We do rescue cover for quarries, wind farms and forestry crews, and too many callouts end with six people carrying a stretcher over ground no vehicle can cross. I want us to build our own unmanned electric multirotor that flies the stretcher over that last stretch, with a casualty or kit in it. It takes 100 kg in the basket and hovers for 7 minutes at that load, with 15% left in the batteries. We'd build three a year. The basket is the one we already use: 2,180 x 646 mm over the rim, 186 mm high, about 10 kg, with four lifting points on a 610 x 1,096 mm rectangle. The rim mustn't sit higher than 300 mm off the ground, so the crew can slide it in.

With the rotors turning it has to fit a 3.7 m square landing spot. It travels on our 2.5 m wide flatbed with the rotors on, and six of us have to be able to lift it, so 210 kg at most with batteries and empty basket. Landing spots are rough and wet: it should survive a flat landing at three times its loaded weight, and fly in rain. If one battery dies with someone on board, it must stay level and get down. Whoever makes it live has to stand with their hand at least 400 mm from anything the blades can reach. One person changes batteries on site with one hand tool, lifting nothing over 15 kg.

We'd build it in our own small metal fabrication shop, which has one certified welder, and at three a year there will be no moulds or press tools.

## Design

**What has to be lifted**

The first mass estimate is 165 kg with batteries and basket. Adding up pieces and wire gives nearer 183 kg, so I size everything for 283 kg loaded, or 2,776 N. Three cases govern:
- loaded hover, for motors and batteries;
- full thrust, for the arms;
- a flat landing at three times the weight, for the legs: 283 x 9.81 x 3 / 4 = 2,080 N each.

**Eight rotors on four corners**

Four single rotors of up to 1.8 m would fit the landing spot and hover on less power, but one dead motor drops a corner. Eight separate 1.19 m rotors also fit, three to a side with the middle left out. Two of them would then turn over the ends of the stretcher, where the crew works, and the craft would need four more arms.

I stack the rotors in pairs instead, turning against each other. The lower one works in the upper one's wash, which I count as 28% more power. The pairs stand 2,120 mm apart across and 1,880 mm lengthwise. Their discs stay 140 mm outside the stretcher's rim in plan.

**Stretcher between the legs**

On top of the frame, the basket would sit about a metre up. Slung between the legs, it clears the ground by 50 mm and its rim tops out at 236 mm. Four slings over two crossbars carry it, and eight lashings to the skids stop it swinging. The crossbars' undersides are at 450 mm, 369 mm above the mattress.

**Two through-beams under a truss**

Radial arms would each need a root joint that takes the full bending of a rotor pair. I run two cross beams from motor to motor, so left and right lift balance through the same metal. Without rotors they fit the flatbed as they are, and with the rotors turned lengthwise the width is still only 2,272 mm. Nothing has to fold.

Each beam is two 45 x 45 x 3 mm 6061 box tubes, with their axes 130 mm apart. Struts meet them 380 mm from the centre. At full thrust each tube sees 570 N x 680 mm / 6,620 mm³ = 59 MPa there. Bolts pass through the side walls only, because top and bottom carry the bending. Turned sleeves keep the tubes from crushing.

A lengthwise truss joins the beams and houses the electrics. A moulded shell would need moulds. The truss is 6061 tube, sawn, notched and TIG welded, with rolled chords of 30 x 2.5 and 28 x 2 mm. Opposite struts push the upper chords together under thrust, so a spreader stands between each pair of strut heads. The struts also bend the upper chords upward between their web joints. That stress must be worked out before release, and the chords made thicker if it comes near what welded 6061 holds. Every tube that welding closes gets a 3 mm vent.

**Legs without springs**

The legs splay 25 degrees to a 1,204 mm track. On slippery ground a leg bends most at its crossbar: 2,080 N x 206 mm / 7,245 mm³ = 59 MPa with a 5 mm wall. A 3 mm wall would see 87 MPa, too near the 110 MPa or so that welded 6061 holds. Rubber shoes under the skids add grip and keep the lashings off the ground.

**Motor, rotor and bearings**

All eight drives are alike but for the rotors' hand: a bought outrunner with the 1,194 mm rotor clamped straight on it, without gears.
- **Hover:** 347 N a rotor takes 1.28 x 347^1.5 / (0.7 x √(2 x 1.225 x 1.12)) = 7.1 kW. At 2,900 rpm that is 23.5 N m, against 30 N m continuous.
- **Top speed:** at 3,700 rpm I expect 564 N and 38 N m, against 50 N m peak.
- **Bearings:** two 6004s take that thrust, far below their static rating of about 5 kN.
- **Rotor clamp:** six M5 screws hold by friction 6 x 5 kN x 16 mm x 0.15 = 72 N m.

Each motor sits on a laser-cut plate and a milled block, which drops between the beam tubes and is screwed from both sides. The speed controllers are clamped back to back between the same tubes, in the rotors' air.

**Four batteries on separate plus rails**

Hover draws 8 x 7.14 / 0.9 = 63.5 kW. Four 88.8 V, 25 Ah packs hold 8.88 kWh, so 85% of it lasts 7.1 minutes.

On a common bus, one short could take all four packs. If each pack fed its own corner, a dead pack would tip the craft. So each pack feeds one upper motor and the lower motor diagonally opposite. Losing it leaves six rotors in balance, at 2,776 / 6 = 463 N on average against 564 N available.

Each pack passes about 180 A in hover through its own contactor, then through a 125 A fuse for each motor. Two separate control channels each keep the contactors closed alone. A stop radio must pull in a relay in both to cut power, so a dead receiver cuts nothing.

**Sheet, hoods and cables**

Battery boxes, floor and deck are laser-cut 5052 sheet. All but the flat deck are folded, with an inner radius of one thickness. The three electrics hoods are printed in nylon powder, which needs no mould. They sit on foam gaskets, and each cable passes its own hole in a rubber wall. Plugs and lugs therefore go on after threading.

Battery leads are 50 mm² and motor feeds 25 mm². The lower motors' feeds follow the lower chords; all feeds then run between the beam tubes under cable ties.

**Building and servicing it**

Order of work:
1. Weld the truss in a jig.
2. Raise the loaded floor into it, then the beams and the welded landing gear.
3. Fit controllers, motors, battery boxes and wiring.
4. Close the hoods, then fit deck, rotors and basket.
5. Slide in the packs, and screw in the arming plug last.

To change a pack, one person undoes four thumb screws on the cover and four M6 screws with one hex key. Holes in the trays between the battery boxes let a driver reach the switchgear hoods' screws from below.

**Check against the brief**

- **100 kg payload:** met by calculation for kit, at 78% of continuous motor torque; to be tested on a thrust stand. Missed for a casualty: full thrust is 1.63 times the loaded weight and has to be 2.
- **7 minutes' hover:** 7.1 calculated, to be tested. A poorer rotor than I assume could bring it under 6. With these rotors 4 kg more brings it under 7, so the new packs must be sized for the new weight.
- **Landing spot 3.7 m:** met, 3,314 x 3,074 mm.
- **Flatbed 2.5 m:** met, 2,272 mm with rotors lengthwise. Straps must hold them there on the road, and aren't in the model yet.
- **210 kg:** open. 165 kg estimated and 183 kg counted, but whether the larger parts called for above and below fit into the 27 kg left must still be checked.
- **Rim under 300 mm:** met, 236 mm.
- **Our basket:** met; it hangs by its four lifting points, on 610 x 1,096 mm.
- **Landing at three times the weight:** to be tested. The legs work out at 59 MPa, but there are no springs.
- **Rain:** to be tested. Hoods sit on gaskets over small floor drains and the controllers are potted, but the motors are open for cooling. The battery sockets, the controllers' bullet plugs and the radio and mast plugs under the deck still need seals.
- **One battery dead:** missed. The most loaded motors then run at about their continuous rating, and the fuses at or slightly above theirs, so one can blow on the way down. Motor and pack fuses must be re-rated to carry that current all the way down, with cables and sockets to match. After that it is still to be tested.
- **400 mm from the blades:** met; the arming plug at the tail is about 500 mm clear.
- **Battery change:** met, 11.2 kg a pack and one hex key.
- **Three a year without moulds or press tools:** met. Your one welder gets 126 joints a craft, about seven a week.

Two weak spots remain. Full thrust is only 8 x 564 / 2,776 = 1.63 times the loaded weight; I would like 2 for gusts, but larger rotors and packs cost room and mass. With a casualty aboard it has to be 2, or 694 N a rotor, which takes 38 x 694 / 564 = 47 N m with today's rotors and more with larger ones, against 50 N m peak. So rotors, motors and packs must be worked out afresh, within the landing spot, the flatbed, 15 kg a pack and 210 kg in all. The arms would twist at about 66 Hz on a stiff root, but on the truss I estimate 55 Hz, which the rotors pass at 3,300 rpm, about where they run with one battery dead. The beam tubes must grow until the twist lies clear above the rotors' top speed, now 3,700 / 60 = 62 Hz, which adds mass. The rotors must be well balanced, and a tap test on the first craft has to confirm the figure.

**Gusts and a dead battery: no casualty yet**

The model that follows still has the old rotors, motors, packs, beam tubes and fuses, and the old cables and sockets. Changing them holds up its release, all alike, and the sizes and weights in the list above must then be worked out again.

design.py (build123d, millimetres) builds the pieces and their assembly, and ends with product, the parts list, where each made piece names the folder of its shop programs. Its other words: bodies: what moves as one, the first standing still; joins: how the copies of a body hold; joints: a tree, each at 0 in the pose drawn; order: each copy with the way it comes from, and how far; show: about six seconds of the product at work; carries: the load of its use; yearly: how many are made in a year; spec: the ratings, loads, sizes and flows of such a product; drives: what moves each axis; tools: tool points with their payload; balances: it walks, flies, swims or balances; harnesses: wires and cables with their ends, holds and runs, cut to length. Part 1 of 4:

FILE: design.py
"""Heavy-lift multirotor: four coaxial rotor pairs on two cross beams, a canoe-shaped tube truss, and a basket stretcher slung between the legs."""

import math
from typing import NamedTuple

from build123d import *


class Tube(NamedTuple):
    d: float
    wall: float


class BoxTube(NamedTuple):
    w: float
    h: float
    wall: float
    r: float


class Fold(NamedTuple):
    """A flange that folds up from the edge of a sheet: the edge's middle, the way out over it, its width and its straight length."""
    at: tuple
    way: float
    width: float
    length: float
    angle: float = 90


class Node(NamedTuple):
    """A point on the axis of a tube, that tube's direction there, and its diameter."""
    at: Vector
    along: Vector
    d: float


class Member(NamedTuple):
    """A straight tube between two nodes, sawn short of each by trim and notched to sit on the tubes there."""
    tube: Tube
    start: Node
    end: Node
    trim: tuple = (0, 0)
    vent: tuple = (0.5, (1, 0, 0))  # share of its length, and the side


class PClip(NamedTuple):
    """The bundle's diameter; from its axis to the screw and to the legs' end; the rubber's straight on the lower leg, and its turn round the loop."""
    d: float
    screw: float
    end: float
    run: float
    arc: float


# x runs along the beams, y along the skids; the front is -y.
CORNERS = [(1, 1), (-1, -1), (-1, 1), (1, -1)]  # rear right, front left, rear left, front right
CORNER_NAMES = ["rear right", "front left", "rear left", "front right"]
BOTH = (1, -1)
ON_FLOOR = (Align.CENTER, Align.CENTER, Align.MIN)
HANGING = (Align.CENTER, Align.CENTER, Align.MAX)

# Fasteners
PITCH = {3: 0.5, 4: 0.7, 5: 0.8, 6: 1, 8: 1.25}
CLEAR = {3: 3.4, 4: 4.5, 5: 5.5, 6: 6.6, 8: 9}
CAP_HEAD = {4: (7, 4, 3), 5: (8.5, 5, 4), 6: (10, 6, 5), 8: (13, 8, 6)}  # ISO 4762: across, high, key
BUTTON_HEAD = {3: (5.7, 1.65, 2), 4: (7.6, 2.2, 2.5), 5: (9.5, 2.75, 3), 6: (10.5, 3.3, 4)}  # ISO 7380
PLAIN_NUT = (13, 6.8)  # ISO 4032 M8: across flats, high
LOCK_NUT = {6: (10, 5.2, 7), 8: (13, 6.8, 9.2)}  # ISO 7040: across flats, hexagon, overall
RIVET_NUT = {4: (6, 9, 1, 10, 4.5), 5: (7, 10, 1, 12, 5.5), 6: (9, 13, 1.5, 14, 6.5)}  # hole, head, head height, body, thread
SLEEVE_HOLE = {6: 10, 8: 14}  # crush sleeves in bolted box tubes
SLEEVE_COLLAR = {6: 14, 8: 18}
SLEEVE_COLLAR_T, SLEEVE_PLAY, LEAD_IN = 2, 0.2, 0.5
RIVET_HOLE, CLINCH_HOLE = 4.1, 6.4
WASHER = {5: (5.3, 10, 1), 6: (6.4, 12, 1.6)}  # ISO 7089
CONTACT_WASHER = (6.4, 14, 1.5)  # DIN 6796 M6, pressed flat
# Screws in tapped holes take medium threadlocker, those of power terminals a contact washer. M6, and M5 of the rotors: 5 N m; M8 of the legs 12 N m; U-bolts 3 N m.

# Cross beams: two box tubes each
MOTOR_X, BEAM_Y, BEAM_Z = 1060, 940, 825
BEAM = BoxTube(45, 45, 3, 3.5)
BEAM_PITCH, BEAM_OVERHANG = 130, 45
BEAM_LENGTH = 2 * (MOTOR_X + BEAM_OVERHANG)
BEAM_GAP = BEAM_PITCH - BEAM.w
BEAM_TOP = BEAM_Z + BEAM.h / 2
INNER_TUBE_Y, OUTER_TUBE_Y = BEAM_Y - BEAM_PITCH / 2, BEAM_Y + BEAM_PITCH / 2
TIE_X = (170, 300, 480, 825)
TIE_W, TIE_T, BUNDLE_D = 7.6, 1.5, 24
TIE_MOUNT = (19, 4.5)  # side and height
FEED_LANES, ARM_FORK_X, TAIL_LANES, RADIO_LANES = {1: 100, -1: 120}, 40, (35, 25), (-15, 15)  # x where cables cross the bars
FEED_CLIP, STRING_CLIP = PClip(18, 17, 24.5, 7.9, 296), PClip(22, 17.5, 25, 8.8, 299)
CLIP_SCREW_X, CLIP_Y = 56, 665  # P-clips of the upper motors' feeds

# Truss
UPPER_CHORD, LOWER_CHORD = Tube(28, 2), Tube(30, 2.5)  # walls
WEB, END_WEB, DIAGONAL, STRUT = Tube(18, 1.5), Tube(18, 3), Tube(12, 1.5), Tube(25, 3)  # walls
SPREADER, SPREADER_TRIM = Tube(25, 4), 7  # between the heads of opposite struts
BEARER, BEAM_BEARER, LEG_BEARER, DECK_TIE = BoxTube(30, 20, 2, 3), BoxTube(BEAM.w, 20, 2, 3), BoxTube(80, 20, 2.5, 3), BoxTube(20, 15, 1.5, 2)
ROOT_GAP = 0.2  # of each notched TIG joint
VENT = 3  # in each tube that welding closes
BEARER_Z, BEARER_TOP = BEAM_TOP + BEARER.h / 2, BEAM_TOP + BEARER.h
LOWER_Z, UPPER_Z = BEARER_TOP + LOWER_CHORD.d / 2, 1046
HALF_WIDTH = 150
LOWER_BOW, LOWER_BOW_END, NOSE_Y = 7400, 1330, 1400
UPPER_BOW, UPPER_BOW_END, KNEE_Y, KNEE_R = 3200, 800, 900, 120
STEM_FOOT_Y, STEM_TRIM = 1280, 5
WEB_NODES = [(4, 176), (356, 184), (364, 536), (716, 544), (750, 790), (BEAM_Y, 1045)]  # y on the lower and on the upper chord
MIDDLE_DIAGONAL_NODES, END_DIAGONAL_NODES = (-62, -235), (298, 118)
STRUT_TOP_Y = {INNER_TUBE_Y: 840, OUTER_TUBE_Y: 975}
SPREADER_Y = list(STRUT_TOP_Y.values())
STRUT_FOOT_X, STRUT_TRIM, STRUT_SPARE = 380, 8, 30
FOOT_W, FOOT_H, FOOT_T, FOOT_LENGTH, FOOT_BOLT_PITCH = 50, 40, 4, 90, 40
U_BOLT_OFFSET, U_BOLT_PITCH, U_BOLT_RISE = 29, BEAM.w + 6.4, 80
U_PLATE = (20, 70, 6)
BEAM_BEARER_LENGTH, RACK_BEARER_LENGTH = 284, 538
MIDDLE_BEARER_Y, LEG_BEARER_Y = 115, 650
NOSE_CAP_T, NOSE_CAP_WING, NOSE_CAP_H = 2, 34, 37
DECK_TIE_Y, DECK_TIE_TRIM = (280, 620), 6
DECK_T, DECK_HALF_LENGTH, DECK_SCREW_X = 1.5, 632, 50
DECK_Z = UPPER_Z + UPPER_CHORD.d / 2
DECK_TOP = DECK_Z + DECK_T
DECK_TIE_Z = DECK_Z - RIVET_NUT[4][2] - DECK_TIE.h / 2

# Landing gear
GEAR, LEG_TUBE = Tube(50, 3), Tube(50, 5)  # walls
LASHING_W, LASHING_T = 38, 1.5
SHOE_L, SHOE_T, SHOE_WRAP, SHOE_LIP, SHOE_Y = 150, 8, 100, 4, 715  # under the skids
SKID_X, SKID_Z = 602, GEAR.d / 2 + SHOE_T
SKID_TIP_Y, SKID_RISE, SKID_BEND_R = 1135, 186, 200
LEG_Y, LEG_SPLAY, LEG_TRIM, LEG_SPARE = 660, 25, 9, 15
LEG_VENT = (0.2, (0, 1, 0))  # low down, on the neutral axis
CROSSBAR_Z, CROSSBAR_TRIM = 475, 5
FLANGE_T, FLANGE_W, FLANGE_FROM, FLANGE_TO = 12, 60, 160, 266
LEG_BOLTS = [(175, LEG_Y + way * 15) for way in BOTH]  # M8 with nuts
LEG_SCREWS = [(235, LEG_Y + way * 11) for way in BOTH]  # M8, tapped inside the leg's bore

# Motors, mounts and rotors
MOTOR_D, MOTOR_H, MOTOR_BASE_H, MOTOR_PILOT = 152, 90, 17, 40
MOTOR_PCD = 70  # four M6
STATOR_D, STATOR_Z, STATOR_H, STATOR_SLOTS = 138, 24, 50, 36
BEARING_BORE, BEARING_D, BEARING_W, BEARING_Z = 20, 42, 12, (6, 60)  # two 6004
PLATE_D, PLATE_T = 150, 5
BLOCK_L, BLOCK_W, BLOCK_H = 90, BEAM_GAP, 20
BLOCK_SCREW_X, BLOCK_THREAD, BLOCK_DRILLED = 20, 16, 19  # M6
BLOCK_CBORE, BLOCK_CBORE_DEPTH, BLOCK_CORNER = 11, 7, 6
BLOCK_SCREW_Z = (BEAM.h - BLOCK_H) / 2
ROTOR_D, ROTOR_PITCH = 1194, 333
HUB_D, HUB_H, HUB_BORE, HUB_PCD = 70, 16, 10, 32  # six M5
CAP_D, CAP_T = 58, 4
# Blade sections: radius, chord, share of the full pitch angle, thickness, height of the middle over the hub's middle
BLADE = [(22, 48, 0, 14, 0), (50, 48, 0.03, 14, 0), (80, 54, 0.2, 13, 0), (115, 78, 0.7, 12, -5), (150, 102, 1, 11, -10), (195, 110, 1, 10, -8),
         (260, 103, 1, 9, -4), (340, 90, 1, 7, -1), (420, 75, 1, 6, 1), (500, 58, 1, 5, 3), (560, 43, 1, 4, 4), (ROTOR_D / 2, 24, 1, 3, 4)]
WINGLET = [(-10, 4), (10, 4), (1, -12), (-9, -12)]  # along the chord, and over the hub's middle
WINGLET_T = 3
ROTOR_ANGLES = [20, 20, 355, 355, 20, 20, 102, 95]

# Speed controllers, back to back between the beam tubes
ESC_X, ESC_L, ESC_W, ESC_H, ESC_GAP = 678, 150, 80, 36, 3
ESC_SCREW_Y, ESC_SCREW_Z, ESC_LEAD_Z = 20, 30, 11  # M4
BULLET, BULLET_PITCH, ESC_SIGNAL_Y = 8, 11, 17  # bullet sockets and the M5 throttle socket
CLAMP_T, CLAMP_L, CLAMP_H, CLAMP_GAP = 12, BEAM_PITCH + BEAM.w + 16, 39, 2
CLAMP_WINDOW_W, CLAMP_WINDOW_H, CLAMP_SCREW_Y = 58, 22, 35.5
CLAMP_THREAD, CLAMP_DRILLED = 14, 17

# Battery boxes and trays
SHEET_T = 1.5
SETBACK = 2 * SHEET_T  # every bend has an inner radius of one thickness
BOX_X, BOX_DEPTH, BOX_BOTTOM, BOX_TOP = 201, 68, 624, 858
SHIM_T = 1.5  # picked from 0.5 to 3 to suit the welded truss
BOX_FROM = MIDDLE_BEARER_Y + BEARER.w / 2 + RIVET_NUT[6][2] + SHIM_T
BOX_TO = LEG_BEARER_Y - LEG_BEARER.w / 2 - RIVET_NUT[6][2] - SHIM_T
BOX_L, BOX_H = BOX_TO - BOX_FROM, BOX_TOP - BOX_BOTTOM
BOX_Y, BOX_Z = (BOX_FROM + BOX_TO) / 2, (BOX_BOTTOM + BOX_TOP) / 2
PAN_H, PAN_LIP = BOX_H - 2 * SHEET_T, 22
EAR_FROM, EAR_TO, EAR_TOP = 18, 63, 869
HANGER_DEPTHS = (28, 47)  # M6 into the bearers
COVER_SCREW_Y, COVER_SCREW_DEPTH = 120, {1: 13, -1: 54}  # M5, on top and underneath
TRAY_TOP, TRAY_LIP, TRAY_RIVET_Z, TRAY_RIVET_Y = 678, 33, 658, (-200, 0, 200)
THUMB_HEAD, THUMB_SCREW_L = (20, 4), 8
COOLING_WINDOW, COOLING_Z = (300, 84), 735
PACK_L, PACK_T, PACK_H, PACK_DEPTH, BASE_PAD_T = 462, 60, 210, 5, 8
PACK_Z = BOX_BOTTOM + 2 * SHEET_T + BASE_PAD_T
PACK_SCREW_Y, PACK_SCREW_Z, PACK_SCREW_DEPTH = 210, (692, 824), 45  # four M6 beside the pan's ends keep the pack from rocking in its socket
SWITCH_DEPTH, SWITCH_HOLE = 26, 22  # a finger's way to the pack's switch, from below
PACK_PLUG, PLUG_PLAY = (60, 22, 24), 0.6
SOCKET, SOCKET_Z, SOCKET_SCREW_Y = (72, 34, 45), 808, 43

# Floor and switchgear bays
FLOOR_T, FLOOR_W, FLOOR_L, FLOOR_LIP = 3, 220, 1280, 22
FLOOR_TOP = BEAM_TOP - RIVET_NUT[6][2]
FLOOR_Z = FLOOR_TOP - FLOOR_T
FLOOR_SCREW_X, FLOOR_SCREW_Y = 95, (MIDDLE_BEARER_Y, 625)
FLOOR_WINDOW, FLOOR_WINDOW_Y = (140, 134), 209
STRING_CLIP_SCREW = (52, 288)
DRAIN, DRAIN_Y = 4, (55, 330, 570)
BAY_Y, STRING_X, STUD_PITCH = 450, 40, 28
INPUT_X, OUTPUT_X = STRING_X - STUD_PITCH / 2, STRING_X + STUD_PITCH / 2
CONTACTOR_D, CONTACTOR_H, CONTACTOR_FEET, STUD_L = 54, 55, 36, 23
BAR_T, BAR_W = 8, 20
FUSE_SCREW_Y, FUSE_PITCH, FUSE_TAB_T, FUSE_BODY = 24, 51, 2, (30, 19, 11)
FUSE_POST_Y, FUSE_POST_H, POST_STUD_L = FUSE_SCREW_Y + FUSE_PITCH, CONTACTOR_H + BAR_T, 15
MINUS_HEAD_Y, MINUS_POST_Y, MINUS_POST_H, RETURN_X, FEED_MINUS_X = 78, 48, 28, 11, 30
TAP_FUSE_D, TAP_FUSE_REACH, STRING_TAP_TURN, BUS_TAP_TURN = 7, 30, 30, 70
RING_T, FEED_PALM, STRING_PALM = 1.5, 3, 4  # small ring terminals; tube lugs for 25 and 50 mm2
STRING_D, FEED_D, LINK_D, SIGNAL_D = 11.6, 8.9, 8.5, {2: 4, 3: 4, 4: 4.4, 6: 5}  # cables; screened signal cables by their cores
POWER_BOARD, POWER_BOARD_HOLES, POWER_BOARD_RISE = (150, 150), (138, 100), 100
BOARD_T, BOARD_HOLE = 1.6, 4.3
# Micro-Fit 3.0 headers: the middle of their pins, their turn from facing +y, and their ways
POWER_HEADERS = {"J1": ((0, 65), 0, 6), "J2": ((0, -65), 180, 12), "J3": ((41, 65), 0, 4)}
THROTTLE_SOCKETS = {corner: f"J{k}" for k, corner in enumerate(CORNERS, 4)}  # JST GH, each over the fuse of its feed
MICRO_FIT_Z, GH_Z = 4.2, 1.8  # a plug's axis over its board
BAY_HOOD, HOOD_WALL, HOOD_R, HOOD_BOSS_INSET, HOOD_FOOT_D = (158, 290, 146), 2, 8, 7, 8
GASKET_T, GASKET_SQUEEZED = 2, 1.3
GROMMET_T, GROMMET_LAP, GROMMET_PLAY, BAY_GROMMET = 5, 3, 0.2, (130, 112)
# Cable holes in the grommets: x, height over the floor, diameter
FEED_WAYS = {"plus": (OUTPUT_X, 69, FEED_D), "minus": (FEED_MINUS_X, 41, FEED_D), "throttle": (OUTPUT_X, 86, SIGNAL_D[3])}
STRING_WAYS = {"plus": (INPUT_X, 66, STRING_D), "minus": (RETURN_X, 50, STRING_D)}
LINK_WAY = (0, 99, LINK_D)

# Avionics
CASE, CASE_GROMMET = (176, 144, 150), (104, 141)
CONTROL_BOARD, CONTROL_BOARD_HOLES, STANDOFF_H = (128, 84), (116, 72), 25
PACK_DATA_X, ARMING_X, BEACON_X, DECK_CABLE_X, DECK_CABLE_H = 20, 32, 43, 28, 132
CONTROL_HEADERS = {"J1": ((0, 32), 0, 12), "J2": ((0, -32), 180, 12), "J3": ((ARMING_X, 32), 0, 4)}
BEACON_SOCKET, STOP_SOCKET, LOOM_SOCKETS, PACK_SOCKETS = "J4", "J5", ("J6", "J7"), ("J8", "J9", "J10", "J11")  # JST GH
AT_MICRO_FIT, AT_GH = STANDOFF_H + BOARD_T + MICRO_FIT_Z, STANDOFF_H + BOARD_T + GH_Z
BAY_WAYS = {"link": (0, AT_MICRO_FIT, LINK_D), **{side: (side * PACK_DATA_X, AT_GH, SIGNAL_D[3]) for side in BOTH}}
CASE_WAYS = [{**BAY_WAYS, "arming": (ARMING_X, AT_MICRO_FIT, SIGNAL_D[4]), "beacon": (BEACON_X, AT_GH, SIGNAL_D[2]),  # rear
              "receiver": (DECK_CABLE_X, DECK_CABLE_H, SIGNAL_D[3]), "telemetry": (-DECK_CABLE_X, DECK_CABLE_H, SIGNAL_D[6])},
             {**BAY_WAYS, "stop": (ARMING_X, AT_GH, SIGNAL_D[4]), "mast": (DECK_CABLE_X, DECK_CABLE_H, SIGNAL_D[4])}]  # front
DAMPER_D, DAMPER_H, DAMPER_THREAD = 15, 15, 6
SHELF_T = 3  # steel: 0.36 kg on four mounts of 1 N/mm swing at 17 Hz
SHELF_Z = FLOOR_TOP + 2 * STANDOFF_H + BOARD_T + DAMPER_H
AUTOPILOT, AUTOPILOT_HOLES = (94, 44, 17), (84, 34)
AUTOPILOT_SOCKETS = {"rear": (-41, 0, 13), "front": (41, 0, 13), "mast": (-DECK_CABLE_X, -10, 4), "receiver": (DECK_CABLE_X, 10, 3), "telemetry": (-DECK_CABLE_X, 10, 6)}  # JST GH: x, y, ways
TAIL_PLATE, TAIL_DROP, TAIL_Y, TAIL_Z = (92, 30, 3), 50, 1300, 837
TAIL_SOCKET_X, TAIL_BEACON_X = 23, -21
SOCKET_THREAD, PLUG_THREAD, BEACON_THREAD = (16, 1.5, 15), (12, 1, 9), (22, 1, 16)  # diameter, pitch, length; M12 connector to IEC 61076-2-101
SOCKET_FLANGE, BEACON_L, SOCKET_NUT, BEACON_NUT = (20, 4), 38, (19, 3), (27, 6)
MAST_Y, MAST_H, MAST_HEAD_D = -115, 104, 58
RECEIVER_Y, TELEMETRY_Y, STOP_RADIO_Y = 95, 445, -445
RADIO, AERIAL_ROOT = (30, 58, 13), (12, 7)
SMA_D, SMA_PITCH = 6.35, 0.7  # SMA, 1/4-36 UNS
RADIO_SOCKET = (0, 8 - RADIO[1], -RADIO[2] / 2)
RADIO_SCREW_X = 12
RADIO_SCREW_Y = (18, 40)

# Basket and rigging
RIM_X, RIM_Y, RIM_R, RIM_Z, RIM_D = 305, 1072, 202, 218, 36
SHELL_WALL = 4
# Shell sections: height, half width, half length, corner radius
SHELL = [(62, 190, 900, 160), (78, 228, 940, 195), (105, 260, 982, 225), (150, 284, 1020, 240), (190, 294, 1046, 226), (RIM_Z, 300, 1064, 206)]
BEAD_Z, BEAD_D = 150, 12
RUNNER_X, RUNNER_W, RUNNER_L, RUNNER_Z = 125, 36, 1700, 50
HANDHOLD_PITCH, HANDHOLD_L, HANDHOLD_H, HANDHOLD_Z = 205, 90, 34, 186
CORNER_HANDHOLD_L = 130
LIFT_Y, LIFT_HOLE, CORD_D = 548, 24, 8
STRAP_W, STRAP_T = 50, 2
CARABINER_L, CARABINER_W, CARABINER_WIRE, CARABINER_R = 115, 70, 10, 13
CARABINER_OVER_RIM = 41
HANG_LEAN = math.degrees(math.atan2(LEG_Y - LIFT_Y, CROSSBAR_Z - RIM_Z))
STRAP_DROP = math.hypot(LEG_Y - LIFT_Y, CROSSBAR_Z - RIM_Z) - CARABINER_OVER_RIM - CARABINER_L
STRAP_EYE_R, STRAP_EYE_L, STRAP_EYE_W = CARABINER_WIRE / 2 + 0.1, 45, 21
LASHING_Y = [k * HANDHOLD_PITCH for k in (-4, -3, 2, 3)]
LASHING_LEAN = math.degrees(math.atan2(SKID_X - RIM_X, RIM_Z - SKID_Z))
LASHING_L = math.hypot(SKID_X - RIM_X, RIM_Z - SKID_Z)
BELT_Y = [k * HANDHOLD_PITCH for k in (1.5, -1.5, 3.5, -3.5)]
MATTRESS = (350, 1740, 15)


# ---------------------------------------------------------------- Lines of the frame

def bow(y, radius, end):
    """Half the truss's width at y: an arc as far as end, straight beyond it."""
    on_arc = min(abs(y), end)
    turn = math.asin(on_arc / radius)
    return HALF_WIDTH - radius * (1 - math.cos(turn)) - (abs(y) - on_arc) * math.tan(turn)


def lower_point(y, side=1):
    return Vector(side * bow(y, LOWER_BOW, LOWER_BOW_END), y, LOWER_Z)


def upper_point(y, side=1):
    """Beyond its knee the upper chord rakes down to the lower one."""
    if abs(y) <= KNEE_Y:
        return Vector(side * bow(y, UPPER_BOW, UPPER_BOW_END), y, UPPER_Z)
    knee, foot = upper_point(math.copysign(KNEE_Y, y), side), lower_point(math.copysign(STEM_FOOT_Y, y), side)
    return knee + (foot - knee) * ((abs(y) - KNEE_Y) / (STEM_FOOT_Y - KNEE_Y))


def lower_node(y, side=1):
    return Node(lower_point(y, side), (lower_point(y + 1, side) - lower_point(y - 1, side)).normalized(), LOWER_CHORD.d)


def upper_node(y, side=1):
    return Node(upper_point(y, side), (upper_point(y + 1, side) - upper_point(y - 1, side)).normalized(), UPPER_CHORD.d)


def bow_corner(radius, end, z):
    """Where the straights at the two ends of a bow meet."""
    return Vector(HALF_WIDTH + radius * (1 / math.cos(math.asin(end / radius)) - 1), 0, z)


def leg_point(z, side=1):
    return Vector(side * (SKID_X - (z - SKID_Z) * math.tan(math.radians(LEG_SPLAY))), LEG_Y, z)


def leg_node(z, side):
    return Node(leg_point(z, side), (leg_point(z + 1, side) - leg_point(z, side)).normalized(), GEAR.d)


def flat_node(at, facing):
    """A member's end that lands on a level face."""
    return Node(Vector(at), Vector(0, 0, facing), 0)


def web(number, side):
    low, high = WEB_NODES[number - 1]
    return Member(WEB if low < LEG_BEARER_Y else END_WEB, lower_node(low, side), upper_node(high, side))


def diagonal(nodes):
    return Member(DIAGONAL, lower_node(nodes[0], 1), upper_node(nodes[1], -1))


def spreader(y):
    return Member(SPREADER, upper_node(y, -1), upper_node(y, 1), (SPREADER_TRIM, SPREADER_TRIM))


def strut(tube_y, side):
    return Member(STRUT, upper_node(STRUT_TOP_Y[tube_y], side), flat_node((side * STRUT_FOOT_X, tube_y, BEAM_TOP + FOOT_T), -1), (STRUT_TRIM, -STRUT_SPARE))


LEG = Member(LEG_TUBE, Node(leg_point(SKID_Z), Vector(0, 1, 0), GEAR.d), flat_node(leg_point(BEAM_TOP - FLANGE_T), 1), (LEG_TRIM, -LEG_SPARE), LEG_VENT)
CROSSBAR = Member(GEAR, leg_node(CROSSBAR_Z, -1), leg_node(CROSSBAR_Z, 1), (CROSSBAR_TRIM, CROSSBAR_TRIM))


def member_plane(member):
    """A member's own frame: z along it; x toward the run of the tube that it starts on, or downhill if it lands flat."""
    z = (member.end.at - member.start.at).normalized()
    toward = member.start.along if member.end.d else Vector(0, 0, -1)
    return Plane(member.start.at, toward - z * toward.dot(z), z)


def member_seats(member):
    """Its two nodes in its own frame; a notch stands off by the root gap."""
    plane, seats = member_plane(member), []
    for node, inward in ((member.start, 1), (member.end, -1)):
        at = plane.to_local_coords(node.at)
        seats.append(Node(at + Vector(0, 0, inward * ROOT_GAP * bool(node.d)), plane.to_local_coords(node.at + node.along) - at, node.d))
    return seats


def member_span(member):
    return member.trim[0], (member.end.at - member.start.at).length - member.trim[1]


def member_vent(member):
    """Where the vent leaves the tube's axis, and which way."""
    (start, end), (share, side) = member_span(member), member.vent
    return Vector(0, 0, start + share * (end - start)), Vector(side)


def stem_end(way):
    foot, knee = upper_point(way * STEM_FOOT_Y), upper_point(way * KNEE_Y)
    return foot + (knee - foot).normalized() * STEM_TRIM


# Bent tubes: corner points about the piece's middle, and the radius at each corner
LOWER_PATH = [p - lower_point(0) for p in (lower_point(-NOSE_Y), bow_corner(LOWER_BOW, LOWER_BOW_END, LOWER_Z), lower_point(NOSE_Y))], [LOWER_BOW]
UPPER_PATH = ([p - upper_point(0) for p in (stem_end(-1), upper_point(-KNEE_Y), bow_corner(UPPER_BOW, UPPER_BOW_END, UPPER_Z), upper_point(KNEE_Y), stem_end(1))],
              [KNEE_R, UPPER_BOW, KNEE_R])
SKID_PATH = ([Vector(0, -SKID_TIP_Y, SKID_RISE), Vector(0, SKID_RISE - SKID_TIP_Y, 0), Vector(0, SKID_TIP_Y - SKID_RISE, 0), Vector(0, SKID_TIP_Y, SKID_RISE)],
             [SKID_BEND_R, SKID_BEND_R])
STEM_SEATS = [Node(node.at - upper_point(0) + Vector(0, 0, ROOT_GAP / 2), node.along, node.d) for node in (lower_node(way * (STEM_FOOT_Y - LOWER_CHORD.d)) for way in BOTH)]


def chord_seats(node_at, y, z):
    """Where both chords cross a bar that lies across the truss at y and z, in the bar's frame."""
    return [Node(node.at - Vector(0, y, z), node.along, node.d) for node in (node_at(y, side) for side in BOTH)]


NOSE_ANGLE = math.degrees(math.asin(LOWER_BOW_END / LOWER_BOW))
NOSE_CAP_FOLDS = [Fold((0, 0), 0, NOSE_CAP_H, NOSE_CAP_WING, 2 * NOSE_ANGLE)]
PAN_FLAT = (BOX_L - 2 * SETBACK, PAN_H - 2 * SETBACK)
PAN_FOLDS = [Fold((0, PAN_FLAT[1] / 2), 90, PAN_FLAT[0], PAN_LIP - SETBACK), Fold((0, -PAN_FLAT[1] / 2), 270, PAN_FLAT[0], BOX_DEPTH - 2 * SETBACK - 0.5),
             *[Fold((way * PAN_FLAT[0] / 2, 0), 90 - 90 * way, PAN_FLAT[1], BOX_DEPTH - SHEET_T - SETBACK) for way in BOTH]]
COVER_FLAT = (BOX_L, BOX_H - 2 * SETBACK)
COVER_FOLDS = [Fold((0, -COVER_FLAT[1] / 2), 270, BOX_L, PAN_LIP), Fold((0, COVER_FLAT[1] / 2), 90, BOX_L, BOX_DEPTH - 2 * SETBACK)]
TRAY_FLAT = (2 * BOX_X - 2 * SETBACK, BOX_L - 2 * SETBACK)
TRAY_FOLDS = [*[Fold((way * TRAY_FLAT[0] / 2, 0), 90 - 90 * way, TRAY_FLAT[1], TRAY_LIP - SETBACK) for way in BOTH],
              *[Fold((0, way * TRAY_FLAT[1] / 2), 90 * way, TRAY_FLAT[0], TRAY_LIP - SETBACK) for way in BOTH]]
FLOOR_FOLDS = [Fold((sx * FLOOR_W / 2, sy * BOX_Y), 90 - 90 * sx, BOX_L - 7, FLOOR_LIP - 2 * FLOOR_T) for sx, sy in CORNERS]
TAIL_FOLDS = [Fold((0, 0), 90, TAIL_PLATE[0], TAIL_DROP - 2 * TAIL_PLATE[2])]


def grid(size, y=0):
    """The four corners of a rectangle about (0, y)."""
    return [(sx * size[0] / 2, y + sy * size[1] / 2) for sx, sy in CORNERS]


def circle_of(pcd, count):
    return [(pcd / 2 * math.cos(k * math.tau / count), pcd / 2 * math.sin(k * math.tau / count)) for k in range(count)]


def hood_bosses(size, y=0):
    return grid((size[0] - 2 * HOOD_BOSS_INSET, size[1] - 2 * HOOD_BOSS_INSET), y)


def grommet_y(size):
    return (size[1] - HOOD_WALL) / 2


def both_sides(ways):
    return [(side * x, height, d) for x, height, d in ways.values() for side in BOTH]


# Hole patterns
BEAM_MOUNT_HOLES = [(way * MOTOR_X + x, z) for way in BOTH for x, z in grid((2 * BLOCK_SCREW_X, 2 * BLOCK_SCREW_Z))]
BEAM_FOOT_HOLES = [(way * STRUT_FOOT_X + k * FOOT_BOLT_PITCH / 2, 0) for way in BOTH for k in BOTH]
HANGER_X = [side * (BOX_X + depth) for side in BOTH for depth in HANGER_DEPTHS]
PACK_SCREWS = [(way * PACK_SCREW_Y, z) for way in BOTH for z in PACK_SCREW_Z]
FUSE_POSTS, BAR_POSTS = grid((2 * OUTPUT_X, 2 * FUSE_POST_Y), BAY_Y), [(0, BAY_Y + way * MINUS_POST_Y) for way in BOTH]
BAY_GEAR_HOLES = [*FUSE_POSTS, *BAR_POSTS, *grid((2 * STRING_X, CONTACTOR_FEET), BAY_Y)]
STRING_CLIP_SCREWS = [(sx * STRING_CLIP_SCREW[0], sy * STRING_CLIP_SCREW[1]) for sx, sy in CORNERS]
DECK_SCREWS = [point for y in DECK_TIE_Y for point in grid((2 * DECK_SCREW_X, 2 * y))]
SCREWS_UP_THROUGH_DECK = [(side * RADIO_SCREW_X, y) for y in (MAST_Y, RECEIVER_Y) for side in BOTH]
SCREWS_DOWN_THROUGH_DECK = [(0, y - math.copysign(back, y)) for y in (TELEMETRY_Y, STOP_RADIO_Y) for back in RADIO_SCREW_Y]
PLUS_BAR_TAPS = [(0, way * FUSE_SCREW_Y, 6) for way in BOTH]
FEED_TAPS, RETURN_TAPS, SENSE_TAP = grid((2 * FEED_MINUS_X, 2 * MINUS_HEAD_Y)), [(side * RETURN_X, -MINUS_HEAD_Y) for side in BOTH], (0, MINUS_HEAD_Y)
MINUS_BAR_TAPS = [*[(x, y, 6) for x, y in FEED_TAPS + RETURN_TAPS], (*SENSE_TAP, 4)]


# ---------------------------------------------------------------- Features that several pieces share

def cut_seats(seats):
    """Notches the piece in hand to the tubes that it sits on, or faces it off where it lands flat."""
    for seat in seats:
        with Locations(Plane(seat.at, z_dir=seat.along)):
            if seat.d:
                Cylinder(seat.d / 2, 200, rotation=(0, 0, 40), mode=Mode.SUBTRACT)
            else:
                Box(200, 200, 100, align=ON_FLOOR, mode=Mode.SUBTRACT)


def drill(points, along, d, depth):
    """Holes in the piece in hand, from each point along a direction."""
    with Locations(*[Plane(point, z_dir=along) for point in points]):
        Cylinder(d / 2, depth, align=ON_FLOOR, mode=Mode.SUBTRACT)


def tap_blind(points, along, d, thread, drilled):
    """Blind threads: the major diameter as deep as the thread, then the tapping drill and its point."""
    core = d - PITCH[d]
    drill(points, along, d, thread)
    drill(points, along, core, drilled)
    with Locations(*[Plane(Vector(point) + Vector(along) * drilled, z_dir=along) for point in points]):
        Cone(core / 2, 0, 0.3 * core, align=ON_FLOOR, mode=Mode.SUBTRACT)


def turned(outline):
    """A solid of revolution about z, from (radius, z) points."""
    with BuildPart() as solid:
        with BuildSketch(Plane.XZ):
            Polygon(*outline, align=None)
        revolve(axis=Axis.Z)
    return solid.part


def slab(length, width, height, radius, z=0):
    with BuildPart() as solid:
        with BuildSketch(Plane.XY.offset(z)):
            RectangleRounded(length, width, radius)
        extrude(amount=height)
    return solid.part


def box_tube(section, length):
    with BuildPart() as tube:
        with BuildSketch(Plane.YZ):
            RectangleRounded(section.w, section.h, section.r)
            RectangleRounded(section.w - 2 * section.wall, section.h - 2 * section.wall, section.r - section.wall, mode=Mode.SUBTRACT)
        extrude(amount=length / 2, both=True)
    return tube.part


def notched_tube(member):
    (start, end), (vent, side) = member_span(member), member_vent(member)
    with BuildPart() as tube:
        with BuildSketch(Plane.XY.offset(start)):
            Circle(member.tube.d / 2)
            Circle(member.tube.d / 2 - member.tube.wall, mode=Mode.SUBTRACT)
        extrude(amount=end - start)
        cut_seats(member_seats(member))
        drill([vent], side, VENT, member.tube.d)
    return tube.part


def bent_tube(section, corners, radii):
    with BuildPart() as tube:
        with BuildLine() as path:
            here = corners[0]
            for before, corner, after, radius in zip(corners, corners[1:], corners[2:], radii):
                coming, going = (corner - before).normalized(), (after - corner).normalized()
                reach = radius * math.tan(math.radians(coming.get_angle(going)) / 2)
                Line(here, corner - coming * reach)
                here = corner + going * reach
                TangentArc(corner - coming * reach, here, tangent=coming)
            Line(here, corners[-1])
        with BuildSketch(Plane(corners[0], z_dir=corners[1] - corners[0])):
            Circle(section.d / 2)
            Circle(section.d / 2 - section.wall, mode=Mode.SUBTRACT)
        sweep(path=path.wire())
    return tube.part


def wrapped(plane, toward, angle, straight, width, thickness):
    """A band that lies round a tube of the landing gear, and leaves it straight at both ends."""
    with BuildLine(plane) as line:
        seat = CenterArc((0, 0), (GEAR.d + thickness) / 2, toward - angle / 2, angle)
        Line(seat @ 0 - (seat % 0) * straight, seat @ 0)
        Line(seat @ 1, seat @ 1 + (seat % 1) * straight)
    path = line.wire()
    with BuildPart() as band:
        with BuildSketch(Plane(path @ 0, plane.z_dir, path % 0)):
            Rectangle(width, thickness)
        sweep(path=path)
    return band.part


def fold_edge(fold):
    """The frame at the start of a bend: x out over the edge, z up through the sheet."""
    return Pos(*fold.at) * Rot(0, 0, fold.way)


def fold_flange(fold, thickness):
    """The same frame, carried round the bend."""
    return fold_edge(fold) * Pos(0, 0, 2 * thickness) * Rot(0, -fold.angle, 0) * Pos(0, 0, -2 * thickness)


def flange(fold, thickness):
    edge = fold_edge(fold)
    with BuildPart() as bent:
        with BuildSketch(Plane(edge * Plane.YZ.location)):
            Rectangle(fold.width, thickness, align=(Align.CENTER, Align.MIN))
        revolve(axis=Axis((0, 0, 2 * thickness), (0, -1, 0)).located(edge), revolution_arc=fold.angle)
        with Locations(fold_flange(fold, thickness)):
            Box(fold.length, fold.width, thickness, align=(Align.MIN, Align.CENTER, Align.MIN))
    return bent.part


# ---------------------------------------------------------------- Truss

def make_lower_chord():
    with BuildPart() as chord:
        add(bent_tube(LOWER_CHORD, *LOWER_PATH))
        drill([(0, 0, 0)], (0, 0, -1), VENT, LOWER_CHORD.d)
    return chord.part


def make_upper_chord():
    with BuildPart() as chord:
        add(bent_tube(UPPER_CHORD, *UPPER_PATH))
        cut_seats(STEM_SEATS)
        drill([(0, 0, 0)], (0, 0, -1), VENT, UPPER_CHORD.d)
    return chord.part


def make_web_1_right():
    return notched_tube(web(1, 1))


def make_web_1_left():
    return notched_tube(web(1, -1))


def make_web_2_right():
    return notched_tube(web(2, 1))


def make_web_2_left():
    return notched_tube(web(2, -1))


def make_web_3_right():
    return notched_tube(web(3, 1))


def make_web_3_left():
    return notched_tube(web(3, -1))


def make_web_4_right():
    return notched_tube(web(4, 1))


def make_web_4_left():
    return notched_tube(web(4, -1))


def make_web_5_right():
    return notched_tube(web(5, 1))


def make_web_5_left():
    return notched_tube(web(5, -1))


def make_web_6_right():
    return notched_tube(web(6, 1))


def make_web_6_left():
    return notched_tube(web(6, -1))


def make_inner_strut_right():
    return notched_tube(strut(INNER_TUBE_Y, 1))


def make_inner_strut_left():
    return notched_tube(strut(INNER_TUBE_Y, -1))


def make_outer_strut_right():
    return notched_tube(strut(OUTER_TUBE_Y, 1))


def make_outer_strut_left():
    return notched_tube(strut(OUTER_TUBE_Y, -1))


def make_inner_spreader():
    """Under thrust, opposite struts push the upper chords together; the spreaders take that push."""
    return notched_tube(spreader(SPREADER_Y[0]))


def make_outer_spreader():
    return notched_tube(spreader(SPREADER_Y[1]))


def make_middle_diagonal():
    return notched_tube(diagonal(MIDDLE_DIAGONAL_NODES))


def make_end_diagonal():
    return notched_tube(diagonal(END_DIAGONAL_NODES))


FOOT_BOLTS = [(way * FOOT_BOLT_PITCH / 2, 0, FOOT_T + BEAM.h / 2) for way in BOTH]


def make_strut_foot():
    """An angle that lies on a beam tube and is bolted to its inner side, at the neutral axis."""
    with BuildPart() as foot:
        with BuildSketch(Plane.YZ):
            Rectangle(FOOT_W, FOOT_T, align=Align.MIN)
            Rectangle(FOOT_T, FOOT_H, align=Align.MIN)
        extrude(amount=FOOT_LENGTH / 2, both=True)
        drill(FOOT_BOLTS, (0, 1, 0), CLEAR[6], FOOT_T)
    return foot.part


def rack_holes(section, y, floor_y):
    """For the rivet nuts of the battery boxes and of the floor: points, direction, diameter, depth."""
    facing = math.copysign(1, BOX_Y - y)
    return [([(x, facing * section.w / 2, 0) for x in HANGER_X], (0, -facing, 0), RIVET_NUT[6][0], section.wall + 4),
            ([(side * FLOOR_SCREW_X, floor_y - y, -section.h / 2) for side in BOTH], (0, 0, 1), RIVET_NUT[6][0], section.wall + 4)]


LEG_BEARER_BOLTS = [(side * x, y - LEG_BEARER_Y, LEG_BEARER.h / 2) for side in BOTH for x, y in LEG_BOLTS + LEG_SCREWS]
MIDDLE_BEARER_HOLES = rack_holes(BEARER, MIDDLE_BEARER_Y, FLOOR_SCREW_Y[0])
LEG_BEARER_HOLES = [*rack_holes(LEG_BEARER, LEG_BEARER_Y, FLOOR_SCREW_Y[1]),
                    ([(side * CLIP_SCREW_X, CLIP_Y - LEG_BEARER_Y, LEG_BEARER.h / 2) for side in BOTH], (0, 0, -1), RIVET_NUT[5][0], LEG_BEARER.h / 2),
                    (LEG_BEARER_BOLTS, (0, 0, -1), CLEAR[8], LEG_BEARER.h + 4), (LEG_BEARER_BOLTS, (0, 0, -1), SLEEVE_HOLE[8], LEG_BEARER.h / 2)]


def make_beam_bearer():
    return box_tube(BEAM_BEARER, BEAM_BEARER_LENGTH)


def make_middle_bearer():
    with BuildPart() as bar:
        add(box_tube(BEARER, RACK_BEARER_LENGTH))
        for holes in MIDDLE_BEARER_HOLES:
            drill(*holes)
    return bar.part


def make_leg_bearer():
    with BuildPart() as bar:
        add(box_tube(LEG_BEARER, RACK_BEARER_LENGTH))
        for holes in LEG_BEARER_HOLES:
            drill(*holes)
    return bar.part


DECK_TIE_HOLES = [(side * DECK_SCREW_X, 0, DECK_TIE.h / 2) for side in BOTH], (0, 0, -1), RIVET_NUT[4][0], DECK_TIE.h / 2
DECK_TIE_VENT = [(0, 0, -DECK_TIE.h / 2)], (0, 0, 1), VENT, DECK_TIE.h / 2


def deck_tie_length(y):
    return 2 * round(upper_point(y).X - DECK_TIE_TRIM)


def deck_tie_seats(y):
    return [Node(seat.at - Vector(math.copysign(ROOT_GAP, seat.at.X), 0, 0), seat.along, seat.d) for seat in chord_seats(upper_node, y, DECK_TIE_Z)]


def deck_tie(y):
    with BuildPart() as tie:
        add(box_tube(DECK_TIE, deck_tie_length(y)))
        cut_seats(deck_tie_seats(y))
        drill(*DECK_TIE_HOLES)
        drill(*DECK_TIE_VENT)
    return tie.part


def make_long_deck_tie():
    return deck_tie(DECK_TIE_Y[0])


def make_short_deck_tie():
    return deck_tie(DECK_TIE_Y[1])


def make_nose_cap():
    """Closes the ends of both lower chords and ties them together."""
    fold = NOSE_CAP_FOLDS[0]
    with BuildPart() as cap:
        Box(NOSE_CAP_WING, NOSE_CAP_H, NOSE_CAP_T, align=(Align.MAX, Align.CENTER, Align.MIN))
        add(flange(fold, NOSE_CAP_T))
        fillet([edge for edge in cap.edges() if abs(edge.length - NOSE_CAP_T) < 0.01 and abs(edge.center().X) > NOSE_CAP_WING / 2], 15)
    return cap.part


def make_tail_bracket():
    """Hangs under the lower chords and carries the arming socket and the beacon."""
    thickness = TAIL_PLATE[2]
    with BuildPart() as bracket:
        Box(*TAIL_PLATE, align=(Align.CENTER, Align.MAX, Align.MIN))
        add(flange(TAIL_FOLDS[0], thickness))
        fillet(bracket.edges().filter_by(Axis.Y).group_by(Axis.Z)[-1], 10)
        for x, thread in ((TAIL_SOCKET_X, SOCKET_THREAD), (TAIL_BEACON_X, BEACON_THREAD)):
            drill([(-x, thickness, BEARER_TOP - TAIL_Z)], (0, 1, 0), thread[0] + 0.3, thickness)
    return bracket.part


def make_deck():
    with BuildPart() as deck:
        with BuildSketch():
            with BuildLine():
                end_x = upper_point(DECK_HALF_LENGTH).X
                for side in BOTH:
                    ThreePointArc((side * end_x, -DECK_HALF_LENGTH), (side * HALF_WIDTH, 0), (side * end_x, DECK_HALF_LENGTH))
                    Line((-end_x, side * DECK_HALF_LENGTH), (end_x, side * DECK_HALF_LENGTH))
            make_face()
            fillet(vertices(), 8)
            with Locations(*DECK_SCREWS):
                Circle(CLEAR[4] / 2, mode=Mode.SUBTRACT)
            with Locations(*SCREWS_UP_THROUGH_DECK, *SCREWS_DOWN_THROUGH_DECK):
                Circle(CLEAR[3] / 2, mode=Mode.SUBTRACT)
            with Locations((0, MAST_Y), (0, RECEIVER_Y)):  # plugs of the mast and the receiver
                RectangleRounded(12, 20, 3, mode=Mode.SUBTRACT)
            with Locations((0, TELEMETRY_Y)):  # SMA socket
                Circle(3.5, mode=Mode.SUBTRACT)
        extrude(amount=DECK_T)
    return deck.part


# ---------------------------------------------------------------- Landing gear

def make_skid():
    return bent_tube(GEAR, *SKID_PATH)


def make_skid_shoe():
    """Bonded under a skid: it keeps the lashings off the ground, and its grip keeps the legs from splaying."""
    return wrapped(Plane.XZ, 270, SHOE_WRAP, SHOE_LIP, SHOE_L, SHOE_T)


def make_leg():
    return notched_tube(LEG)


def make_crossbar():
    return notched_tube(CROSSBAR)


FLANGE_HOLES = [(x - FLANGE_FROM, y - LEG_Y, 0) for x, y in LEG_BOLTS], (0, 0, 1), CLEAR[8], FLANGE_T + 4
FLANGE_TAPS = [(x - FLANGE_FROM, y - LEG_Y, FLANGE_T) for x, y in LEG_SCREWS]


def make_leg_flange():
    with BuildPart() as plate:
        with BuildSketch():
            RectangleRounded(FLANGE_TO - FLANGE_FROM, FLANGE_W, 8, align=(Align.MIN, Align.CENTER))
        extrude(amount=FLANGE_T)
        drill(*FLANGE_HOLES)
        drill(FLANGE_TAPS, (0, 0, -1), 8, FLANGE_T)
    return plate.part


def sleeve_outline(bolt, length):
    """Under its collar the sleeve reaches across a box tube to the far wall."""
    bore, shank, collar = CLEAR[bolt] / 2, (SLEEVE_HOLE[bolt] - SLEEVE_PLAY) / 2, SLEEVE_COLLAR[bolt] / 2
    return [(bore, length), (shank - LEAD_IN, length), (shank, length - LEAD_IN), (shank, 0), (collar, 0), (collar, -SLEEVE_COLLAR_T), (bore, -SLEEVE_COLLAR_T)]


BEAM_SLEEVE = sleeve_outline(6, BEAM.w - BEAM.wall)
LEG_SLEEVE = sleeve_outline(8, LEG_BEARER.h - LEG_BEARER.wall)


def make_beam_sleeve():
    return turned(BEAM_SLEEVE)


def make_leg_sleeve():
    return turned(LEG_SLEEVE)


# ---------------------------------------------------------------- Beams and motor mounts

BEAM_BOLTS = [(x, BEAM.w / 2, z) for x, z in BEAM_MOUNT_HOLES + BEAM_FOOT_HOLES]
BEAM_HOLES = [(BEAM_BOLTS, (0, -1, 0), CLEAR[6], BEAM.w + 4), (BEAM_BOLTS, (0, -1, 0), SLEEVE_HOLE[6], BEAM.w / 2)]


def make_beam_tube():
    """Drilled through its sides only: top and bottom carry the bending."""
    with BuildPart() as tube:
        add(box_tube(BEAM, BEAM_LENGTH))
        for holes in BEAM_HOLES:
            drill(*holes)
    return tube.part

def make_saddle_plate():
    with BuildPart() as plate:
        add(slab(*U_PLATE, 3))
        drill([(0, way * U_BOLT_PITCH / 2, 0) for way in BOTH], (0, 0, 1), CLEAR[6], U_PLATE[2])
    return plate.part


def make_motor_plate():
    with BuildPart() as plate:
        with BuildSketch():
            Circle(PLATE_D / 2)
            Circle(MOTOR_PILOT / 2, mode=Mode.SUBTRACT)
            with Locations(*circle_of(MOTOR_PCD, 4)):
                Circle(CLEAR[6] / 2, mode=Mode.SUBTRACT)
            for start in (-30, 150):  # cooling air
                with PolarLocations(59, 3, start, 90):
                    Circle(9, mode=Mode.SUBTRACT)
        extrude(amount=PLATE_T)
    return plate.part


def block_side_holes(side):
    return [(way * BLOCK_SCREW_X, side * BLOCK_W / 2, BLOCK_H / 2) for way in BOTH]


def make_motor_block():
    """Lies between the beam tubes, with z = 0 against the motor plate."""
    with BuildPart() as block:
        add(slab(BLOCK_L, BLOCK_W, BLOCK_H, BLOCK_CORNER))
        chamfer(block.edges().group_by(Axis.Z)[-1], LEAD_IN)
        with Locations((0, 0, BLOCK_H)):
            Hole(MOTOR_PILOT / 2)
            with Locations(*circle_of(MOTOR_PCD, 4)):
                CounterBoreHole(CLEAR[6] / 2, BLOCK_CBORE / 2, BLOCK_CBORE_DEPTH)
        for side in BOTH:
            tap_blind(block_side_holes(side), (0, -side, 0), 6, BLOCK_THREAD, BLOCK_DRILLED)
    return block.part


CAP_OUTLINE = [(HUB_BORE / 2, CAP_T), (CAP_D / 2 - 2, CAP_T), (CAP_D / 2, CAP_T - 2), (CAP_D / 2, 0), (HUB_BORE / 2, 0)]


def make_rotor_cap():
    with BuildPart() as cap:
        add(turned(CAP_OUTLINE))
        drill([(x, y, 0) for x, y in circle_of(HUB_PCD, 6)], (0, 0, 1), CLEAR[5], CAP_T)
    return cap.part


CLAMP_PLAIN_HOLE, CLAMP_TAPPED_HOLE = (CLAMP_SCREW_Y, CLAMP_GAP / 2, CLAMP_T / 2), (-CLAMP_SCREW_Y, CLAMP_GAP / 2, CLAMP_T / 2)
CLAMP_ESC_HOLES = [(side * ESC_SCREW_Y, ESC_SCREW_Z, 0) for side in BOTH]


def make_controller_clamp():
    """One of two like halves that squeeze both beam tubes; each takes the other's screw."""
    with BuildPart() as clamp:
        with BuildSketch() as outline:
            with Locations((0, CLAMP_GAP / 2)):
                Rectangle(CLAMP_L, CLAMP_H - CLAMP_GAP / 2, align=(Align.CENTER, Align.MIN))
            fillet(outline.vertices().group_by(Axis.Y)[-1], 4)
            with GridLocations(BEAM_PITCH, 0, 2, 1):
                RectangleRounded(BEAM.w + 1, BEAM.h, BEAM.r, mode=Mode.SUBTRACT)
            RectangleRounded(CLAMP_WINDOW_W, 2 * CLAMP_WINDOW_H, 6, mode=Mode.SUBTRACT)
        extrude(amount=CLAMP_T)
        drill(CLAMP_ESC_HOLES, (0, 0, 1), CLEAR[4], CLAMP_T)
        drill([CLAMP_PLAIN_HOLE], (0, 1, 0), CLEAR[5], CLAMP_H)
        tap_blind([CLAMP_TAPPED_HOLE], (0, 1, 0), 5, CLAMP_THREAD, CLAMP_DRILLED)
    return clamp.part


# ---------------------------------------------------------------- Battery boxes

CLINCH_HOLES = [([(k * COVER_SCREW_Y, way * PAN_H / 2, COVER_SCREW_DEPTH[way]) for k in BOTH], (0, -way, 0), CLINCH_HOLE, SHEET_T + 3) for way in BOTH]


def make_battery_pan():
    """The box's inner wall, ends, bottom and top lip; it hangs by the ears of its ends."""
    with BuildPart() as pan:
        with BuildSketch():
            Rectangle(*PAN_FLAT)
            with Locations((0, SOCKET_Z - BOX_Z)):
                RectangleRounded(PACK_PLUG[0] + 4, PACK_PLUG[1] + 4, 5, mode=Mode.SUBTRACT)
                with GridLocations(2 * SOCKET_SCREW_Y, 0, 2, 1):
                    Circle(CLEAR[4] / 2, mode=Mode.SUBTRACT)
            with Locations((0, COOLING_Z - BOX_Z)):
                RectangleRounded(*COOLING_WINDOW, 10, mode=Mode.SUBTRACT)
            with Locations(*[(y, z - BOX_Z) for y, z in PACK_SCREWS]):
                Circle(RIVET_NUT[6][0] / 2, mode=Mode.SUBTRACT)
            with Locations(*[(y, TRAY_RIVET_Z - BOX_Z) for y in TRAY_RIVET_Y]):
                Circle(RIVET_HOLE / 2, mode=Mode.SUBTRACT)
        extrude(amount=SHEET_T)
        for fold in PAN_FOLDS:
            add(flange(fold, SHEET_T))
        for way in BOTH:
            with BuildSketch(Plane.YZ.offset(way * BOX_L / 2)):
                with Locations((EAR_TOP - BOX_Z, EAR_FROM)):
                    RectangleRounded(40, EAR_TO - EAR_FROM, 5, align=(Align.MAX, Align.MIN))
            extrude(amount=-way * SHEET_T)
            drill([(way * BOX_L / 2, BEARER_Z - BOX_Z, depth) for depth in HANGER_DEPTHS], (-way, 0, 0), CLEAR[6], SHEET_T)
        for holes in CLINCH_HOLES:
            drill(*holes)
        drill([(0, -PAN_H / 2, SWITCH_DEPTH)], (0, 1, 0), SWITCH_HOLE, SHEET_T)
    return pan.part


def make_hanger_shim():
    with BuildPart() as shim:
        with BuildSketch():
            pitch = HANGER_DEPTHS[1] - HANGER_DEPTHS[0]
            SlotCenterToCenter(pitch, 16)
            with GridLocations(pitch, 0, 2, 1):
                Circle(CLEAR[6] / 2, mode=Mode.SUBTRACT)
        extrude(amount=SHIM_T)
    return shim.part


def make_battery_cover():
    with BuildPart() as cover:
        Box(*COVER_FLAT, SHEET_T, align=ON_FLOOR)
        for fold in COVER_FOLDS:
            add(flange(fold, SHEET_T))
        for way in BOTH:
            drill([(k * COVER_SCREW_Y, way * BOX_H / 2, BOX_DEPTH - COVER_SCREW_DEPTH[way]) for k in BOTH], (0, -way, 0), CLEAR[5] + 0.5, SHEET_T)
            with Locations((way * BOX_L / 2, BOX_H / 2, SETBACK + 1)):  # room for the pan's ears and their screws
                Box(12, 10, BOX_DEPTH, align=ON_FLOOR, mode=Mode.SUBTRACT)
    return cover.part


def make_tray():
    with BuildPart() as tray:
        Box(*TRAY_FLAT, SHEET_T, align=ON_FLOOR)
        for fold in TRAY_FOLDS:
            add(flange(fold, SHEET_T))
        for side in BOTH:
            drill([(side * BOX_X, y, TRAY_TOP - TRAY_RIVET_Z) for y in TRAY_RIVET_Y], (-side, 0, 0), RIVET_HOLE, SHEET_T)
        screws = hood_bosses(BAY_HOOD, BAY_Y) + [(x, y) for x, y in STRING_CLIP_SCREWS if y > 0]
        drill([(x, BOX_Y - y, 0) for x, y in screws], (0, 0, 1), 12, SHEET_T)  # a driver's way to the hood and clip screws in service
    return tray.part


def make_base_pad():
    """The pack slides in on it, level with its socket."""
    with BuildPart() as pad:
        with BuildSketch():
            RectangleRounded(PACK_L, PACK_T, 3)
            with Locations(*[(way * COVER_SCREW_Y, -PACK_T / 2) for way in BOTH]):  # room for the clinch nuts
                SlotOverall(34, 12, rotation=90, mode=Mode.SUBTRACT)
            with Locations((0, PACK_DEPTH + PACK_T / 2 - SWITCH_DEPTH)):
                Circle(SWITCH_HOLE / 2, mode=Mode.SUBTRACT)
        extrude(amount=BASE_PAD_T)
    return pad.part


# ---------------------------------------------------------------- Floor, switchgear and avionics

FLOOR_CLINCH_HOLES = [(x, y, FLOOR_T) for x, y in STRING_CLIP_SCREWS], (0, 0, -1), CLINCH_HOLE, FLOOR_T + 3


def make_floor():
    with BuildPart() as floor:
        with BuildSketch():
            RectangleRounded(FLOOR_W, FLOOR_L, 10)
            with PolarLocations(0, 2):
                with Locations((0, FLOOR_WINDOW_Y)):  # the battery leads come up here
                    RectangleRounded(*FLOOR_WINDOW, 20, mode=Mode.SUBTRACT)
                with Locations(*BAY_GEAR_HOLES, *[(side * FLOOR_SCREW_X, y) for side in BOTH for y in FLOOR_SCREW_Y]):
                    Circle(CLEAR[6] / 2, mode=Mode.SUBTRACT)
                with Locations(*grid(POWER_BOARD_HOLES, BAY_Y), *hood_bosses(BAY_HOOD, BAY_Y)):
                    Circle(CLEAR[4] / 2, mode=Mode.SUBTRACT)
                with Locations(*[(0, y) for y in DRAIN_Y]):  # the hoods drain and breathe here
                    Circle(DRAIN / 2, mode=Mode.SUBTRACT)
            with Locations(*grid(CONTROL_BOARD_HOLES), *hood_bosses(CASE)):
                Circle(CLEAR[4] / 2, mode=Mode.SUBTRACT)
        extrude(amount=FLOOR_T)
        drill(*FLOOR_CLINCH_HOLES)
        for fold in FLOOR_FOLDS:  # lips that stiffen it between the bearers
            add(flange(fold, FLOOR_T))
    return floor.part


def make_plus_bar():
    """Lies on a contactor's output stud and feeds the fuses of two controllers."""
    with BuildPart() as bar:
        add(slab(BAR_W + 2, 2 * FUSE_SCREW_Y + BAR_W, BAR_T, 5))
        Hole(CLEAR[8] / 2)
        for x, y, d in PLUS_BAR_TAPS:
            drill([(x, y, 0)], (0, 0, 1), d, BAR_T)
    return bar.part


def make_minus_bar():
    """Runs between the contactors, from the two strings to four controllers."""
    with BuildPart() as bar:
        with BuildSketch() as outline:
            Rectangle(BAR_W, 2 * MINUS_HEAD_Y)
            with GridLocations(0, 2 * MINUS_HEAD_Y, 1, 2):
                Rectangle(2 * FEED_MINUS_X + BAR_W, BAR_W)
            fillet(outline.vertices(), 5)
            with GridLocations(0, 2 * MINUS_POST_Y, 1, 2):
                Circle(CLEAR[6] / 2, mode=Mode.SUBTRACT)
        extrude(amount=BAR_T)
        for x, y, d in MINUS_BAR_TAPS:
            drill([(x, y, 0)], (0, 0, 1), d, BAR_T)
    return bar.part


def make_autopilot_shelf():
    with BuildPart() as shelf:
        add(slab(CONTROL_BOARD_HOLES[0] + DAMPER_D, CONTROL_BOARD_HOLES[1] + DAMPER_D, SHELF_T, 6))
        with Locations(*grid(CONTROL_BOARD_HOLES)):
            Hole(CLEAR[4] / 2)
        with Locations(*grid(AUTOPILOT_HOLES)):
            Hole(CLEAR[3] / 2)
    return shelf.part


def bare_board(size, holes, headers):
    with BuildPart() as board:
        Box(*size, BOARD_T, align=ON_FLOOR)
        with Locations(*grid(holes)):
            Hole(BOARD_HOLE / 2)
        for at, turn, ways in headers.values():
            spread = 0.75 * ways - 3.65 if ways > 6 else 0
            with Locations(*[Pos(*at) * Rot(0, 0, turn) * Pos(x, 5.82) for x in {spread, -spread}]):  # the header's pegs
                Hole(1.5)
    return board.part


def make_power_board():
    """Precharge and contactor drive of two strings, an isolated 12 V converter, and four throttle sockets."""
    return bare_board(POWER_BOARD, POWER_BOARD_HOLES, POWER_HEADERS)


def make_control_board():
    """Two separate channels, each with its arming relay, stop relay and 5 V converter."""
    return bare_board(CONTROL_BOARD, CONTROL_BOARD_HOLES, CONTROL_HEADERS)


def hood(size, grommet_size):
    """Open underneath. A groove in each end slides over a grommet; the insert bosses stop on the floor and set the gasket's squeeze."""
    width, thickness, height = grommet_size[0] + GROMMET_PLAY, GROMMET_T + GROMMET_PLAY, grommet_size[1] - GASKET_SQUEEZED
    with BuildPart() as shell:
        add(slab(*size[:2], size[2] - GASKET_SQUEEZED, HOOD_R, GASKET_SQUEEZED))
        fillet(shell.edges().group_by(Axis.Z)[-1], HOOD_R - 2)
        offset(amount=-HOOD_WALL, openings=shell.faces().sort_by(Axis.Z)[0])
        with Locations(*[(0, way * grommet_y(size), GASKET_SQUEEZED) for way in BOTH]):
            Box(width + 2 * HOOD_WALL, thickness + 2 * HOOD_WALL, height + HOOD_WALL, align=ON_FLOOR)
            Box(width, thickness, height, align=ON_FLOOR, mode=Mode.SUBTRACT)
            Box(width - 2 * GROMMET_LAP, 2 * thickness, height - GROMMET_LAP, align=ON_FLOOR, mode=Mode.SUBTRACT)
        with Locations(*hood_bosses(size)):
            with Locations((0, 0, GASKET_SQUEEZED)):
                Cylinder(6, 13, align=ON_FLOOR)
            Cylinder(HOOD_FOOT_D / 2, GASKET_SQUEEZED, align=ON_FLOOR)
            Cylinder(2.5, 10, align=ON_FLOOR, mode=Mode.SUBTRACT)
    return shell.part


def make_switchgear_hood():
    return hood(BAY_HOOD, BAY_GROMMET)


def make_avionics_case():
    return hood(CASE, CASE_GROMMET)


def gasket(size):
    """Lies under a hood's walls and both its grommets."""
    with BuildPart() as ring:
        with BuildSketch():
            RectangleRounded(size[0] + 4, size[1] + 12, HOOD_R)
            RectangleRounded(size[0] - 10, size[1] - 16, 20, mode=Mode.SUBTRACT)
            with Locations(*hood_bosses(size)):
                Circle(HOOD_FOOT_D / 2 + 0.2, mode=Mode.SUBTRACT)
        extrude(amount=GASKET_T)
    return ring.part


def make_hood_gasket():
    return gasket(BAY_HOOD)


def make_case_gasket():
    return gasket(CASE)
